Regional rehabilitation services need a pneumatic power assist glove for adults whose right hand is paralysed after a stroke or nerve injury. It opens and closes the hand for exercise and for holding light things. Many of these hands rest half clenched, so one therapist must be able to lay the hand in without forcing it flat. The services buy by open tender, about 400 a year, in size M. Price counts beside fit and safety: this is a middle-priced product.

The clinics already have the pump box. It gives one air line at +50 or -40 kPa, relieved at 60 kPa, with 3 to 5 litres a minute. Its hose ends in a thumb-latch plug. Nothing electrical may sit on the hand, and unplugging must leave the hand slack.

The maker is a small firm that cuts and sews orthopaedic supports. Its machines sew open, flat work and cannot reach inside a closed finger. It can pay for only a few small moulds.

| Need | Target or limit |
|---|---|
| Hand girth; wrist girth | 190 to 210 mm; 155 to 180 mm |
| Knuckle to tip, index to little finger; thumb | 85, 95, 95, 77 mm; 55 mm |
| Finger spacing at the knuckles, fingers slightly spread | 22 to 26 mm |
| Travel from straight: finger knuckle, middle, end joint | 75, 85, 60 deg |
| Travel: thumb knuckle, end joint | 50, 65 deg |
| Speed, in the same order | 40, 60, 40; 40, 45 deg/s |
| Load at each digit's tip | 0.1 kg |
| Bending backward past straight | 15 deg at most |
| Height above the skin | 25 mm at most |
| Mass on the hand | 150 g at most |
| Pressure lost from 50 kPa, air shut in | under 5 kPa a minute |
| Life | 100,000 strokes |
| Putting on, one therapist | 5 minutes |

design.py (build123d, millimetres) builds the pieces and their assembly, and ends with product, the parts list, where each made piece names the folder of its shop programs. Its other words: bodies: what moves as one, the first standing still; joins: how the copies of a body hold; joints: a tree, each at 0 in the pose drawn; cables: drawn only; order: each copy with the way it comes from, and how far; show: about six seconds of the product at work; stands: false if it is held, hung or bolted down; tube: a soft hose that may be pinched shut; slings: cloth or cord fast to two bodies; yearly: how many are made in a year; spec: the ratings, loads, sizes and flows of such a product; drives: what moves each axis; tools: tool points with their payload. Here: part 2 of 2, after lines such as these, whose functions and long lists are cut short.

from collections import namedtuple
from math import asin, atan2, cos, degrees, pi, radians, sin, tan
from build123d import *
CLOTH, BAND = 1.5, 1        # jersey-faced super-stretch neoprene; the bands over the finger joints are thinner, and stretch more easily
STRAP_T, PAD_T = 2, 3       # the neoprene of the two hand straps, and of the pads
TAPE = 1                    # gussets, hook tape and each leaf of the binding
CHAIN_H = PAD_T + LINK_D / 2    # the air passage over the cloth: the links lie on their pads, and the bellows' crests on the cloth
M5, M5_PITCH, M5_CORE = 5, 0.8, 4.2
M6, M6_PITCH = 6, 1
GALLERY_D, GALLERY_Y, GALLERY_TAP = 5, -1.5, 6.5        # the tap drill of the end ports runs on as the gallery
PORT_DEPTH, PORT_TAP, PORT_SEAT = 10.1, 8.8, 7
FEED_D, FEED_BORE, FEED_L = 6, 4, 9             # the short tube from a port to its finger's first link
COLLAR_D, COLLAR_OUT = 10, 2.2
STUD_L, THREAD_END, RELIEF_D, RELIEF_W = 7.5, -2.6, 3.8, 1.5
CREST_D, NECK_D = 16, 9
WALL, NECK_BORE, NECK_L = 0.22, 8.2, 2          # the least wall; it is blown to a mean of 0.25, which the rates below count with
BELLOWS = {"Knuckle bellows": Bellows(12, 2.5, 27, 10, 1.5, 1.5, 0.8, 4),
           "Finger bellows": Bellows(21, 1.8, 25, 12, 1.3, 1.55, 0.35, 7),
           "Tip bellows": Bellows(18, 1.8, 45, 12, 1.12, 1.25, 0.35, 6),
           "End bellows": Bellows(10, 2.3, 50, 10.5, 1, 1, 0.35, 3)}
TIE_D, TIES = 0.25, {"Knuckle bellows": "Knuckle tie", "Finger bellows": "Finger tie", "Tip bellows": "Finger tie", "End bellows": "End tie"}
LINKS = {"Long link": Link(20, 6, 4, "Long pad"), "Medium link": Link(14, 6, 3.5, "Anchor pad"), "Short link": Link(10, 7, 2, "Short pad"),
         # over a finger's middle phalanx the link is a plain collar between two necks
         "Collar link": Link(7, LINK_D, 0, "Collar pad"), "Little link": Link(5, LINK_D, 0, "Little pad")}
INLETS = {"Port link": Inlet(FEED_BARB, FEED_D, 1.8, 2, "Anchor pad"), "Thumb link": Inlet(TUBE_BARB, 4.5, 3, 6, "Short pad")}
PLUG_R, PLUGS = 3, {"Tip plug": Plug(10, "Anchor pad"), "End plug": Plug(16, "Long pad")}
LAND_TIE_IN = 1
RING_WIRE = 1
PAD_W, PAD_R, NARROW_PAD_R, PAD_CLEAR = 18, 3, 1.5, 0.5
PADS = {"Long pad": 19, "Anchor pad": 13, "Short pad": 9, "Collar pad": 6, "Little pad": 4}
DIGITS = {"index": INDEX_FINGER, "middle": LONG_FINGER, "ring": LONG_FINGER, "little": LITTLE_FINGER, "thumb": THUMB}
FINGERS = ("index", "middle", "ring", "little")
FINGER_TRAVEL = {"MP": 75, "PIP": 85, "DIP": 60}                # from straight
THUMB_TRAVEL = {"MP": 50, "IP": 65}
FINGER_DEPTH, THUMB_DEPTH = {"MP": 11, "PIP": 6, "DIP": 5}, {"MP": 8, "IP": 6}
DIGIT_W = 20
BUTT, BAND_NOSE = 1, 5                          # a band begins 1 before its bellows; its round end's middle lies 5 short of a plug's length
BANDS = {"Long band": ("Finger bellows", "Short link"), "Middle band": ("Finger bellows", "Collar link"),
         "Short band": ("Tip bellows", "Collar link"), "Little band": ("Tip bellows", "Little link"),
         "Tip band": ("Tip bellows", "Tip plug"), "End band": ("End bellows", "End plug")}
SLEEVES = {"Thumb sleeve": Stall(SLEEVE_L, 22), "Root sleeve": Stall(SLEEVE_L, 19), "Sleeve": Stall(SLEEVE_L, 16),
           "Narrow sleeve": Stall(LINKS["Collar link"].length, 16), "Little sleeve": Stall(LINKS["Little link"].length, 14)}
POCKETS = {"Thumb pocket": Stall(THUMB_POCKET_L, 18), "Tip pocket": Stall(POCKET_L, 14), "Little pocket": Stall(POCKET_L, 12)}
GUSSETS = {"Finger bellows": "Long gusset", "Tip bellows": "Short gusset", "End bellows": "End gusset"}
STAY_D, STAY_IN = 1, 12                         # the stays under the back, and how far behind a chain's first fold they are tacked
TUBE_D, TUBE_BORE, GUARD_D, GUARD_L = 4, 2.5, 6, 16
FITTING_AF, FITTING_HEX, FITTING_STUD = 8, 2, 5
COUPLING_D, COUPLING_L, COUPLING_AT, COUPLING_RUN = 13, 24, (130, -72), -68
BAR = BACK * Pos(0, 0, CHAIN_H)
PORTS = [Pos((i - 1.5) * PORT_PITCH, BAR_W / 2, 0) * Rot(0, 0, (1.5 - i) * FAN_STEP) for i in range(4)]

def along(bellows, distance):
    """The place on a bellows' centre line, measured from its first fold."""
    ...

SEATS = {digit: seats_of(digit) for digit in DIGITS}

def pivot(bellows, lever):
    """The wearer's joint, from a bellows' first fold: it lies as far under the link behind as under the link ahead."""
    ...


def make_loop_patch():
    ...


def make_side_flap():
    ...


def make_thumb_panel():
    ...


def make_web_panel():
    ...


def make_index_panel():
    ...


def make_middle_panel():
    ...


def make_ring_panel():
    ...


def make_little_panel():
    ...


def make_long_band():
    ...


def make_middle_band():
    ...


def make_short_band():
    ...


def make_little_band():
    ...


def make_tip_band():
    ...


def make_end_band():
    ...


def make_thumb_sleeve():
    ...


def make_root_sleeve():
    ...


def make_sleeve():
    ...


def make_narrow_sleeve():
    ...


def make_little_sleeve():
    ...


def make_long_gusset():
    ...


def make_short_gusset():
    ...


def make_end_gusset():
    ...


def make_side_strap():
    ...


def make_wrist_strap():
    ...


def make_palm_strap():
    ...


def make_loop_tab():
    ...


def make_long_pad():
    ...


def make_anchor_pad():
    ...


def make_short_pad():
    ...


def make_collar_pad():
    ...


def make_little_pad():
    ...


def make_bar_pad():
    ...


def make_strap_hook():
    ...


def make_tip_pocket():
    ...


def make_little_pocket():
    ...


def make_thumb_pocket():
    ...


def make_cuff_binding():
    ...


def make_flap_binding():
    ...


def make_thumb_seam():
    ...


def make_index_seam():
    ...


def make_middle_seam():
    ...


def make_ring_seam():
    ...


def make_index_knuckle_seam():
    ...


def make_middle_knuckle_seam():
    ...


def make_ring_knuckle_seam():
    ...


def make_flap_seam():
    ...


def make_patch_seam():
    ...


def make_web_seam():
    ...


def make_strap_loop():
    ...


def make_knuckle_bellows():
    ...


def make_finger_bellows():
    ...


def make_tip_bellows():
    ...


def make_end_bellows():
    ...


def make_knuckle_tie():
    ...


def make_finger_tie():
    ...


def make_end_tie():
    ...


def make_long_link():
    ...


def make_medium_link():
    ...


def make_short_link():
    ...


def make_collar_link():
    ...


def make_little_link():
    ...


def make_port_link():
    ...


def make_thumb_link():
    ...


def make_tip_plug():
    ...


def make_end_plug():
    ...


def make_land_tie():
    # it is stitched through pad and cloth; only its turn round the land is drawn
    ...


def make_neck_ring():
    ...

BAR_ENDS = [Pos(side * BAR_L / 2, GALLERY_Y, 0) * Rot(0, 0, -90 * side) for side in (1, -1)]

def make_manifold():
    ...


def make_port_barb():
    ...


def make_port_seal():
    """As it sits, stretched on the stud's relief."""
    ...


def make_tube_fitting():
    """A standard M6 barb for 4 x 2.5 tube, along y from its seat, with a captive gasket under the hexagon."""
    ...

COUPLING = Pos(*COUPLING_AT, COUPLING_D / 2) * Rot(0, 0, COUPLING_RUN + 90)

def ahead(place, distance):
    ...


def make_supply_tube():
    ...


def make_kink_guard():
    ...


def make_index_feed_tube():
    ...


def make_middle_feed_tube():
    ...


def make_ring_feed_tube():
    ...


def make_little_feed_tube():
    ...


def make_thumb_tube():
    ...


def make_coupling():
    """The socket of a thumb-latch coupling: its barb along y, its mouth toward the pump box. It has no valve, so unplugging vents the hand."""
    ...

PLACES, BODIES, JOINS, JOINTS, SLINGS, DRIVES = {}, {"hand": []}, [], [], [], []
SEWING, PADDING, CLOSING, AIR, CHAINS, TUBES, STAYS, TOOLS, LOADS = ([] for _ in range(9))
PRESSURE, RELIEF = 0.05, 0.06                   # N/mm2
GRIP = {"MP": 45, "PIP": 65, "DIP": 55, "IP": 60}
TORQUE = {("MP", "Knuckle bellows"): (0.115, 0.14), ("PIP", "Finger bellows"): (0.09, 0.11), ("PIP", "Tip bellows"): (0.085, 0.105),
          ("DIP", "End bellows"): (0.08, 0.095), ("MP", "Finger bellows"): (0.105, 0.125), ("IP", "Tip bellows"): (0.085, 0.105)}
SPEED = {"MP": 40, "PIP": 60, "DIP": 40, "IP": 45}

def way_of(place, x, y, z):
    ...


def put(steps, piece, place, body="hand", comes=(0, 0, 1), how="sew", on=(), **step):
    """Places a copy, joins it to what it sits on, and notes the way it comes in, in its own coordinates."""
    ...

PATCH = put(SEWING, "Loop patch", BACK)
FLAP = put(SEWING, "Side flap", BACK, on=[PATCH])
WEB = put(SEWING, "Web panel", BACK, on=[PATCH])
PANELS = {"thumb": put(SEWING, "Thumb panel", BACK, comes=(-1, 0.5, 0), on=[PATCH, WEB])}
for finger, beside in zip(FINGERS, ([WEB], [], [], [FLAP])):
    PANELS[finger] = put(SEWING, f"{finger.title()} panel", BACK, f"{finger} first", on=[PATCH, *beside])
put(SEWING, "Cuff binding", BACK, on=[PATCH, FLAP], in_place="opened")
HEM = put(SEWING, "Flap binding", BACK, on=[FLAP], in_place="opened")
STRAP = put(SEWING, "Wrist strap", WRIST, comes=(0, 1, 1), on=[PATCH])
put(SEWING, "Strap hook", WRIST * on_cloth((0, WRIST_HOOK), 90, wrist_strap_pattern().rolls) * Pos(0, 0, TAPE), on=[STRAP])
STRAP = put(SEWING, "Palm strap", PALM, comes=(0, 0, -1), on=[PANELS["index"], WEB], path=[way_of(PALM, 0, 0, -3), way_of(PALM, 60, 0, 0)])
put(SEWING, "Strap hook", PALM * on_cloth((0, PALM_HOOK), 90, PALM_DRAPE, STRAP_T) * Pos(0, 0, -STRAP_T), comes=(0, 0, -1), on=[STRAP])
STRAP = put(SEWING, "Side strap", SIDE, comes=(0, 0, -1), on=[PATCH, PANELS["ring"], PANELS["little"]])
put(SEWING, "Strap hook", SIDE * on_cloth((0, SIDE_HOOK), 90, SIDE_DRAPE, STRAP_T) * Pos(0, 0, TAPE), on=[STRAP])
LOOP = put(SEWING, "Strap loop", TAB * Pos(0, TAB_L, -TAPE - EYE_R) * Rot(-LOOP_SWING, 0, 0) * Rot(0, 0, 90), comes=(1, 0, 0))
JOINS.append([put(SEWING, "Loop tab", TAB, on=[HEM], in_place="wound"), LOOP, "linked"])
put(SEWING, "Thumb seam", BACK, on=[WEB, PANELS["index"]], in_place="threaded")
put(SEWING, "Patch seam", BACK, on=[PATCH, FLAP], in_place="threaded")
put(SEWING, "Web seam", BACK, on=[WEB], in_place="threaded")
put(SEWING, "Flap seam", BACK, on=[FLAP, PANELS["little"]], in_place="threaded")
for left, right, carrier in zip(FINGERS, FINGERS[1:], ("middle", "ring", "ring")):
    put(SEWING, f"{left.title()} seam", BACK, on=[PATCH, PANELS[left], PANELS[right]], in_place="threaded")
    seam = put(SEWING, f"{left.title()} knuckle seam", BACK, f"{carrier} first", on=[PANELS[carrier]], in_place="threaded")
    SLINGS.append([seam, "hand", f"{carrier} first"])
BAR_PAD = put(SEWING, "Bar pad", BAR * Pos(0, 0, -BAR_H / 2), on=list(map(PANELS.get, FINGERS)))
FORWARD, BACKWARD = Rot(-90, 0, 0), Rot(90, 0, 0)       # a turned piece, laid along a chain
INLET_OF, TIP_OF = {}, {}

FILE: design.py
for digit, (inlet, bellows_names, link_names, plug, bands, sleeves) in DIGITS.items():
    travel, depths = (THUMB_TRAVEL, THUMB_DEPTH) if digit == "thumb" else (FINGER_TRAVEL, FINGER_DEPTH)
    bodies = ["hand", *(f"{digit} {body}" for body in (("first", "tip") if digit == "thumb" else ("first", "second", "tip")))]
    seats, kinds, count = SEATS[digit], [BELLOWS[name] for name in bellows_names], len(bellows_names)
    ends = [seat * along(kind, kind.span) for seat, kind in zip(seats, kinds)]

    # the cloth under each link: the panel, and then a band over each further joint
    cloth = [PANELS[digit]] * (count + 1 - len(bands))
    skins = [CHAIN_H + CLOTH] * len(cloth) + [CHAIN_H + BAND] * len(bands)
    for k, band in enumerate(bands, len(cloth) - 1):
        cloth.append(put(SEWING, band, seats[k] * Pos(0, -BUTT, -CHAIN_H), bodies[k + 1], on=cloth[-1:]))
    SLINGS += [[cloth[k + 1], bodies[k], bodies[k + 1]] for k in range(count)]

    # the pads go on while the cloth is still open and flat
    pad_names = [INLETS[inlet].pad, *(LINKS[name].pad for name in link_names), PLUGS[plug].pad]
    starts = [seats[0] * Rot(0, 0, 180), *ends]
    pads = [put(PADDING, name, start * Pos(0, PAD_CLEAR + PADS[name] / 2, PAD_T - CHAIN_H), body, on=[under])
            for name, start, body, under in zip(pad_names, starts, bodies, cloth)]

    # then the stall is closed under it: a sleeve at the far end of each link, the pocket, and the gussets between them
    tip = POCKETS[sleeves[-1]]
    middles = [*(seat * Pos(0, -SLEEVES[name].length / 2, 0) for seat, name in zip(seats[1:], sleeves)), ends[-1] * Pos(0, tip.length / 2, 0)]
    stall = [put(CLOSING, name, middle * Pos(-DIGIT_W / 2, 0, -skin) * Rot(0, 0, 90) * Rot(-90, 0, 0), body, comes=(0, 1, 0), on=[under])
             for name, middle, skin, body, under in zip(sleeves, middles, skins[1:], bodies[1:], cloth[1:])]
    for k in range(1, count):
        for side in (-1, 1):
            place = seats[k] * Pos(side * (DIGIT_W - TAPE) / 2 + TAPE / 2, 0, 0) * Location(Plane.YZ)
            SLINGS.append([put(CLOSING, GUSSETS[bellows_names[k]], place, bodies[k + 1], (0, 0, side), on=stall[k - 1:k + 1]), *bodies[k:k + 2]])
    TOOLS.append({"on": stall[-1], "at": list((ends[-1] * Pos(0, tip.length, -skins[-1] - tip.depth / 2)).position), "payload_kg": 0.1})

    # Two stays of braided polyester lie under the back, one in the valley on each side of the knuckle. They tie the first sleeve to the
    # back of the hand at the level of the joint, and so carry that bellows' push
    for x in (STAY_D / 2 + CLOTH - DIGIT_W / 2, DIGIT_W / 2 - CLOTH - STAY_D / 2):
        root, eye = (seats[0] * Pos(x, -STAY_IN, -skins[0] - STAY_D / 2)).position, (middles[0] * Pos(x, 0, -skins[1] - depths["MP"])).position
        STAYS.append({"d": STAY_D, "finish": "#0b0b0c fabric", "through": [[body, list(spot), list((eye - root).normalized())] for body, spot in zip(bodies, (root, eye))]})

    # the chain is fused and leak-tested on the bench, laid on the pads, and tacked down at its rings and by its ties
    steps = []
    links = [put(steps, inlet, seats[0] * Pos(0, -NECK_L, 0) * BACKWARD, on=pads[:1])]
    for k, (name, kind, seat, joint) in enumerate(zip(bellows_names, kinds, seats, travel)):
        near = put(steps, "Neck ring", seat * along(kind, -NECK_L / 2), bodies[k], (0, 1, 0))
        bellows = put(steps, name, seat, bodies[k], (0, 1, 0), "weld", links[-1:])
        far = put(steps, "Neck ring", ends[k] * Pos(0, NECK_L / 2, 0), bodies[k + 1], (0, 1, 0))
        links.append(put(steps, (*link_names, plug)[k], ends[k] * Pos(0, NECK_L, 0) * FORWARD, bodies[k + 1], how="weld", on=[bellows]))
        JOINS += [[near, bellows, "press"], [far, bellows, "press"], [links[-1], pads[k + 1], "sew"]]
        for groove, body in ((kind.tie, bodies[k]), (kind.folds - kind.tie, bodies[k + 1])):
            stitch = put(TUBES, TIES[name], seat * along(kind, groove * kind.pitch), body, how="tie", on=[bellows], in_place="tied")
            JOINS.append([stitch, cloth[k + 1], "sew"])
        lever = skins[k + 1] + depths[joint]
        hinge, title = seat * pivot(kind, lever), f"{digit} {joint}"
        JOINTS.append({"name": title, "type": "hinge", "on": bodies[k], "moves": bodies[k + 1], "at": list(hinge.position),
                       "axis": way_of(hinge, -1, 0, 0), "range": [-kind.bend, travel[joint] - kind.bend], "flexes": bellows, "lifted": True})
        # all fourteen share one air rail, and move together until each meets what it grips
        rated, peak = TORQUE[joint, name]
        DRIVES.append({"joint": title, "by": [bellows, links[-1]], "rated": rated, "peak": peak, "speed": SPEED[joint], "brake": False})
        LOADS.append({"joint": title, "newton_metres": round(RELIEF * pi / 4 * ((CREST_D + kind.root) / 2 - WALL) ** 2 * lever / 1000, 3)})
    lands = [(-1, ends[-1] * Pos(0, NECK_L + PLUGS[plug].length - PLUG_R - LAND_TIE_IN, 0))]
    if digit == "thumb":
        lands.append((0, seats[0] * Pos(0, LAND_TIE_IN - INLETS[inlet].land - NECK_L, 0)))
    for k, place in lands:
        JOINS.append([put(TUBES, "Land tie", place, bodies[k], how="tie", on=[links[k]], in_place="tied"), pads[k], "sew"])
    CHAINS += [{"group": f"{digit} chain", "steps": steps}, {"put": [f"@{digit} chain"], "from": way_of(seats[1], 0, 0, 1), "travel": 40}]
    INLET_OF[digit], TIP_OF[digit] = links[0], ends[-1]

FITTINGS = []
MANIFOLD = put(FITTINGS, "Manifold", BAR, how="glue", on=[BAR_PAD])
for number, (finger, port) in enumerate(zip(FINGERS, PORTS), 1):
    seat, steps = BAR * port * Rot(-90, 0, 0), []
    barb = put(steps, "Port barb", seat, how="glue", on=[MANIFOLD])     # medium threadlocker
    put(steps, "Port seal", seat * Pos(0, 0, THREAD_END + RELIEF_W / 2), comes=(0, 0, -1))
    FITTINGS += [{"group": f"port {number}", "steps": steps}, {"put": [f"@port {number}"], "from": way_of(seat, 0, 0, 1), "travel": 30}]
    put(AIR, f"{finger.title()} feed tube", BAR * port * Pos(0, COLLAR_OUT, 0), comes=(0, -1, 0), how="press", on=[INLET_OF[finger], barb])
SUPPLY_FITTING, THUMB_FITTING = (put(FITTINGS, "Tube fitting", BAR * end, comes=(0, 1, 0)) for end in BAR_ENDS)
AIR += [{"group": "manifold", "steps": FITTINGS}, {"put": ["@manifold"], "from": way_of(BAR, 0, -1, 0), "travel": 30}]
put(TUBES, "Thumb tube", Pos(), how="press", on=[THUMB_FITTING, INLET_OF["thumb"]], in_place="threaded")
SUPPLY = put(TUBES, "Supply tube", Pos(), comes=(1, 0, 0), how="press", on=[SUPPLY_FITTING])
put(TUBES, "Kink guard", Pos(), how="press", on=[SUPPLY], along=SUPPLY)
put(TUBES, "Coupling", COUPLING, comes=(0, -1, 0), how="press", on=[SUPPLY])


def copies(piece, shape):
    return [place * shape for place in PLACES[piece]]


if __name__ == "__main__":
    assembly = Compound(children=[
        *copies("Loop patch", make_loop_patch()),  # Loop patch
        *copies("Side flap", make_side_flap()),  # Side flap
        *copies("Web panel", make_web_panel()),  # Web panel
        *copies("Thumb panel", make_thumb_panel()),  # Thumb panel
        *copies("Index panel", make_index_panel()),  # Index panel
        *copies("Middle panel", make_middle_panel()),  # Middle panel
        *copies("Ring panel", make_ring_panel()),  # Ring panel
        *copies("Little panel", make_little_panel()),  # Little panel
        *copies("Cuff binding", make_cuff_binding()),  # Cuff binding
        *copies("Flap binding", make_flap_binding()),  # Flap binding
        *copies("Thumb seam", make_thumb_seam()),  # Thumb seam
        *copies("Index seam", make_index_seam()),  # Index seam
        *copies("Middle seam", make_middle_seam()),  # Middle seam
        *copies("Ring seam", make_ring_seam()),  # Ring seam
        *copies("Index knuckle seam", make_index_knuckle_seam()),  # Index knuckle seam
        *copies("Middle knuckle seam", make_middle_knuckle_seam()),  # Middle knuckle seam
        *copies("Ring knuckle seam", make_ring_knuckle_seam()),  # Ring knuckle seam
        *copies("Flap seam", make_flap_seam()),  # Flap seam
        *copies("Patch seam", make_patch_seam()),  # Patch seam
        *copies("Web seam", make_web_seam()),  # Web seam
        *copies("Wrist strap", make_wrist_strap()),  # Wrist strap
        *copies("Palm strap", make_palm_strap()),  # Palm strap
        *copies("Side strap", make_side_strap()),  # Side strap
        *copies("Strap hook", make_strap_hook()),  # Strap hook
        *copies("Loop tab", make_loop_tab()),  # Loop tab
        *copies("Strap loop", make_strap_loop()),  # Strap loop
        *copies("Long band", make_long_band()),  # Long band
        *copies("Middle band", make_middle_band()),  # Middle band
        *copies("Short band", make_short_band()),  # Short band
        *copies("Little band", make_little_band()),  # Little band
        *copies("Tip band", make_tip_band()),  # Tip band
        *copies("End band", make_end_band()),  # End band
        *copies("Thumb sleeve", make_thumb_sleeve()),  # Thumb sleeve
        *copies("Root sleeve", make_root_sleeve()),  # Root sleeve
        *copies("Sleeve", make_sleeve()),  # Sleeve
        *copies("Narrow sleeve", make_narrow_sleeve()),  # Narrow sleeve
        *copies("Little sleeve", make_little_sleeve()),  # Little sleeve
        *copies("Long gusset", make_long_gusset()),  # Long gusset
        *copies("Short gusset", make_short_gusset()),  # Short gusset
        *copies("End gusset", make_end_gusset()),  # End gusset
        *copies("Tip pocket", make_tip_pocket()),  # Tip pocket
        *copies("Little pocket", make_little_pocket()),  # Little pocket
        *copies("Thumb pocket", make_thumb_pocket()),  # Thumb pocket
        *copies("Long pad", make_long_pad()),  # Long pad
        *copies("Anchor pad", make_anchor_pad()),  # Anchor pad
        *copies("Short pad", make_short_pad()),  # Short pad
        *copies("Collar pad", make_collar_pad()),  # Collar pad
        *copies("Little pad", make_little_pad()),  # Little pad
        *copies("Bar pad", make_bar_pad()),  # Bar pad
        *copies("Long link", make_long_link()),  # Long link
        *copies("Medium link", make_medium_link()),  # Medium link
        *copies("Short link", make_short_link()),  # Short link
        *copies("Collar link", make_collar_link()),  # Collar link
        *copies("Little link", make_little_link()),  # Little link
        *copies("Port link", make_port_link()),  # Port link
        *copies("Thumb link", make_thumb_link()),  # Thumb link
        *copies("Tip plug", make_tip_plug()),  # Tip plug
        *copies("End plug", make_end_plug()),  # End plug
        *copies("Knuckle bellows", make_knuckle_bellows()),  # Knuckle bellows
        *copies("Finger bellows", make_finger_bellows()),  # Finger bellows
        *copies("Tip bellows", make_tip_bellows()),  # Tip bellows
        *copies("End bellows", make_end_bellows()),  # End bellows
        *copies("Neck ring", make_neck_ring()),  # Neck ring
        *copies("Knuckle tie", make_knuckle_tie()),  # Knuckle tie
        *copies("Finger tie", make_finger_tie()),  # Finger tie
        *copies("End tie", make_end_tie()),  # End tie
        *copies("Land tie", make_land_tie()),  # Land tie
        *copies("Manifold", make_manifold()),  # Manifold
        *copies("Port barb", make_port_barb()),  # Port barb
        *copies("Port seal", make_port_seal()),  # Port seal
        *copies("Tube fitting", make_tube_fitting()),  # Tube fitting
        *copies("Index feed tube", make_index_feed_tube()),  # Index feed tube
        *copies("Middle feed tube", make_middle_feed_tube()),  # Middle feed tube
        *copies("Ring feed tube", make_ring_feed_tube()),  # Ring feed tube
        *copies("Little feed tube", make_little_feed_tube()),  # Little feed tube
        *copies("Thumb tube", make_thumb_tube()),  # Thumb tube
        *copies("Supply tube", make_supply_tube()),  # Supply tube
        *copies("Kink guard", make_kink_guard()),  # Kink guard
        *copies("Coupling", make_coupling()),  # Coupling
    ])

BLUE, BLACK, PINK, GREEN = "#5b97dd fabric", "#0b0b0c fabric", "#e9a3c6 fabric", "#7b9c9a fabric"
NAVY, FROSTED = "#3f78c4 fabric", "translucent white plastic"


def made(material, finish, *pieces, **more):
    return {piece: {"folder": piece.lower().replace(" ", "_"), "material": material, "finish": finish, **more} for piece in pieces}


def sewn(stock, finish, *pieces):
    return {piece: {"bought": f"{stock}, for the {piece.lower()}", "material": "fabric", "finish": finish} for piece in pieces}


def pose(angles):
    return {joint["name"]: joint["range"][0] + angles[joint["name"].split()[1]] for joint in JOINTS}


def thread(d, pitch, place, depth, male=False):
    return {"male": male, "d": d, "pitch": pitch, "from": list(place.position), "to": list(ahead(place, -depth))}


OPEN = dict.fromkeys(GRIP, 0)

product = {
    "name": "Pneumatic",
    "yearly": 400,
    "pieces": {
        **made("fabric", BLUE, "Side flap", "Web panel", "Thumb panel", "Index panel", "Middle panel", "Ring panel", "Little panel",
               "Wrist strap", "Palm strap", *BANDS, *PADS),
        **made("fabric", BLACK, "Loop patch", *SLEEVES, *GUSSETS.values(), *POCKETS, "Loop tab", "Strap hook", "Bar pad"),
        **made("fabric", GREEN, "Side strap"),
        **made("LDPE", "clear", *BELLOWS, flexible=True),
        **made("LDPE", FROSTED, *LINKS, *INLETS, *PLUGS),
        **made("aluminium 6061-T6", "nickel", "Manifold",
               threads=[thread(M5, M5_PITCH, port, PORT_TAP) for port in PORTS] + [thread(M6, M6_PITCH, end, GALLERY_TAP) for end in BAR_ENDS]),
        **made("brass C360", "nickel", "Port barb", threads=[thread(M5, M5_PITCH, Pos(0, 0, THREAD_END) * Rot(90, 0, 0), STUD_L + THREAD_END, True)]),
        **sewn("fold-over elastic binding tape 20 mm", PINK, "Cuff binding", "Flap binding"),
        **sewn("polyester sewing thread, pink", PINK, "Thumb seam", "Index seam", "Middle seam", "Ring seam", "Flap seam"),
        **sewn("elastic sewing thread, pink", PINK, "Index knuckle seam", "Middle knuckle seam", "Ring knuckle seam"),
        **sewn("polyester sewing thread, blue", NAVY, "Patch seam", "Web seam"),
        "Strap loop": {"bought": "rectangular wire strap loop 20 mm", "material": "stainless steel 304", "finish": "blackened steel"},
        "Neck ring": {"bought": f"welded round ring {NECK_D} x {RING_WIRE}, stainless", "material": "stainless steel 304", "finish": "stainless steel"},
        **sewn(f"nylon monofilament sewing thread {TIE_D}, clear", "clear", *TIES.values(), "Land tie"),
        "Port seal": {"bought": "O-ring 3.5 x 1 NBR 70", "material": "rubber NBR", "finish": "black rubber"},
        "Tube fitting": {"bought": "hose barb fitting M6 for tube 4 x 2.5, nickel-plated brass, with gasket", "material": "brass C360", "finish": "nickel",
                         "threads": [thread(M6, M6_PITCH, Pos(), FITTING_STUD, True)]},
        **{f"{finger.title()} feed tube": {"bought": f"polyurethane air tube 6 x 4, {FEED_L} long, for the {finger} finger", "material": "TPU", "finish": "clear"}
           for finger in FINGERS},
        "Thumb tube": {"bought": "polyurethane air tube 4 x 2.5, 70 long", "material": "TPU", "finish": "clear", "tube": TUBE_D},
        "Supply tube": {"bought": "polyurethane air tube 4 x 2.5, 153 long", "material": "TPU", "finish": "clear", "tube": TUBE_D},
        "Kink guard": {"bought": f"polyurethane air tube 6 x 4, {GUARD_L} long", "material": "TPU", "finish": "clear"},
        "Coupling": {"bought": "thumb-latch quick coupling socket, barb 2.5, acetal", "material": "acetal (POM)", "finish": "white plastic", "grams": 3},
    },
    "bodies": BODIES,
    "joins": JOINS,
    "joints": JOINTS,
    "slings": SLINGS,
    "drives": DRIVES,
    "tools": TOOLS,
    "cables": STAYS,
    "order": [*SEWING, *PADDING, *CLOSING, *CHAINS, *AIR, *TUBES],
    "show": [{"move": pose(OPEN), "seconds": 1.5},
             {"move": pose(GRIP), "seconds": 2},
             {"move": pose(OPEN), "seconds": 1.5},
             {"move": {joint["name"]: 0 for joint in JOINTS}, "seconds": 1.2}],
    "stands": False,
    "spec": {"grams": 115,  # the mass is an estimate
             "loads": [*({"in": f"{piece}-1", "bar": RELIEF * 10} for piece in ("Manifold", *BELLOWS)), *LOADS],
             # each chain is blind: "out" is the room in its last fold, and the air returns the way it came
             "flows": [{"of": "air", "bar": PRESSURE * 10, "in": list(ahead(COUPLING, 2 - COUPLING_L)), "out": list(ahead(tip, -1)), "bore": 1.5}
                       for tip in TIP_OF.values()]},
}
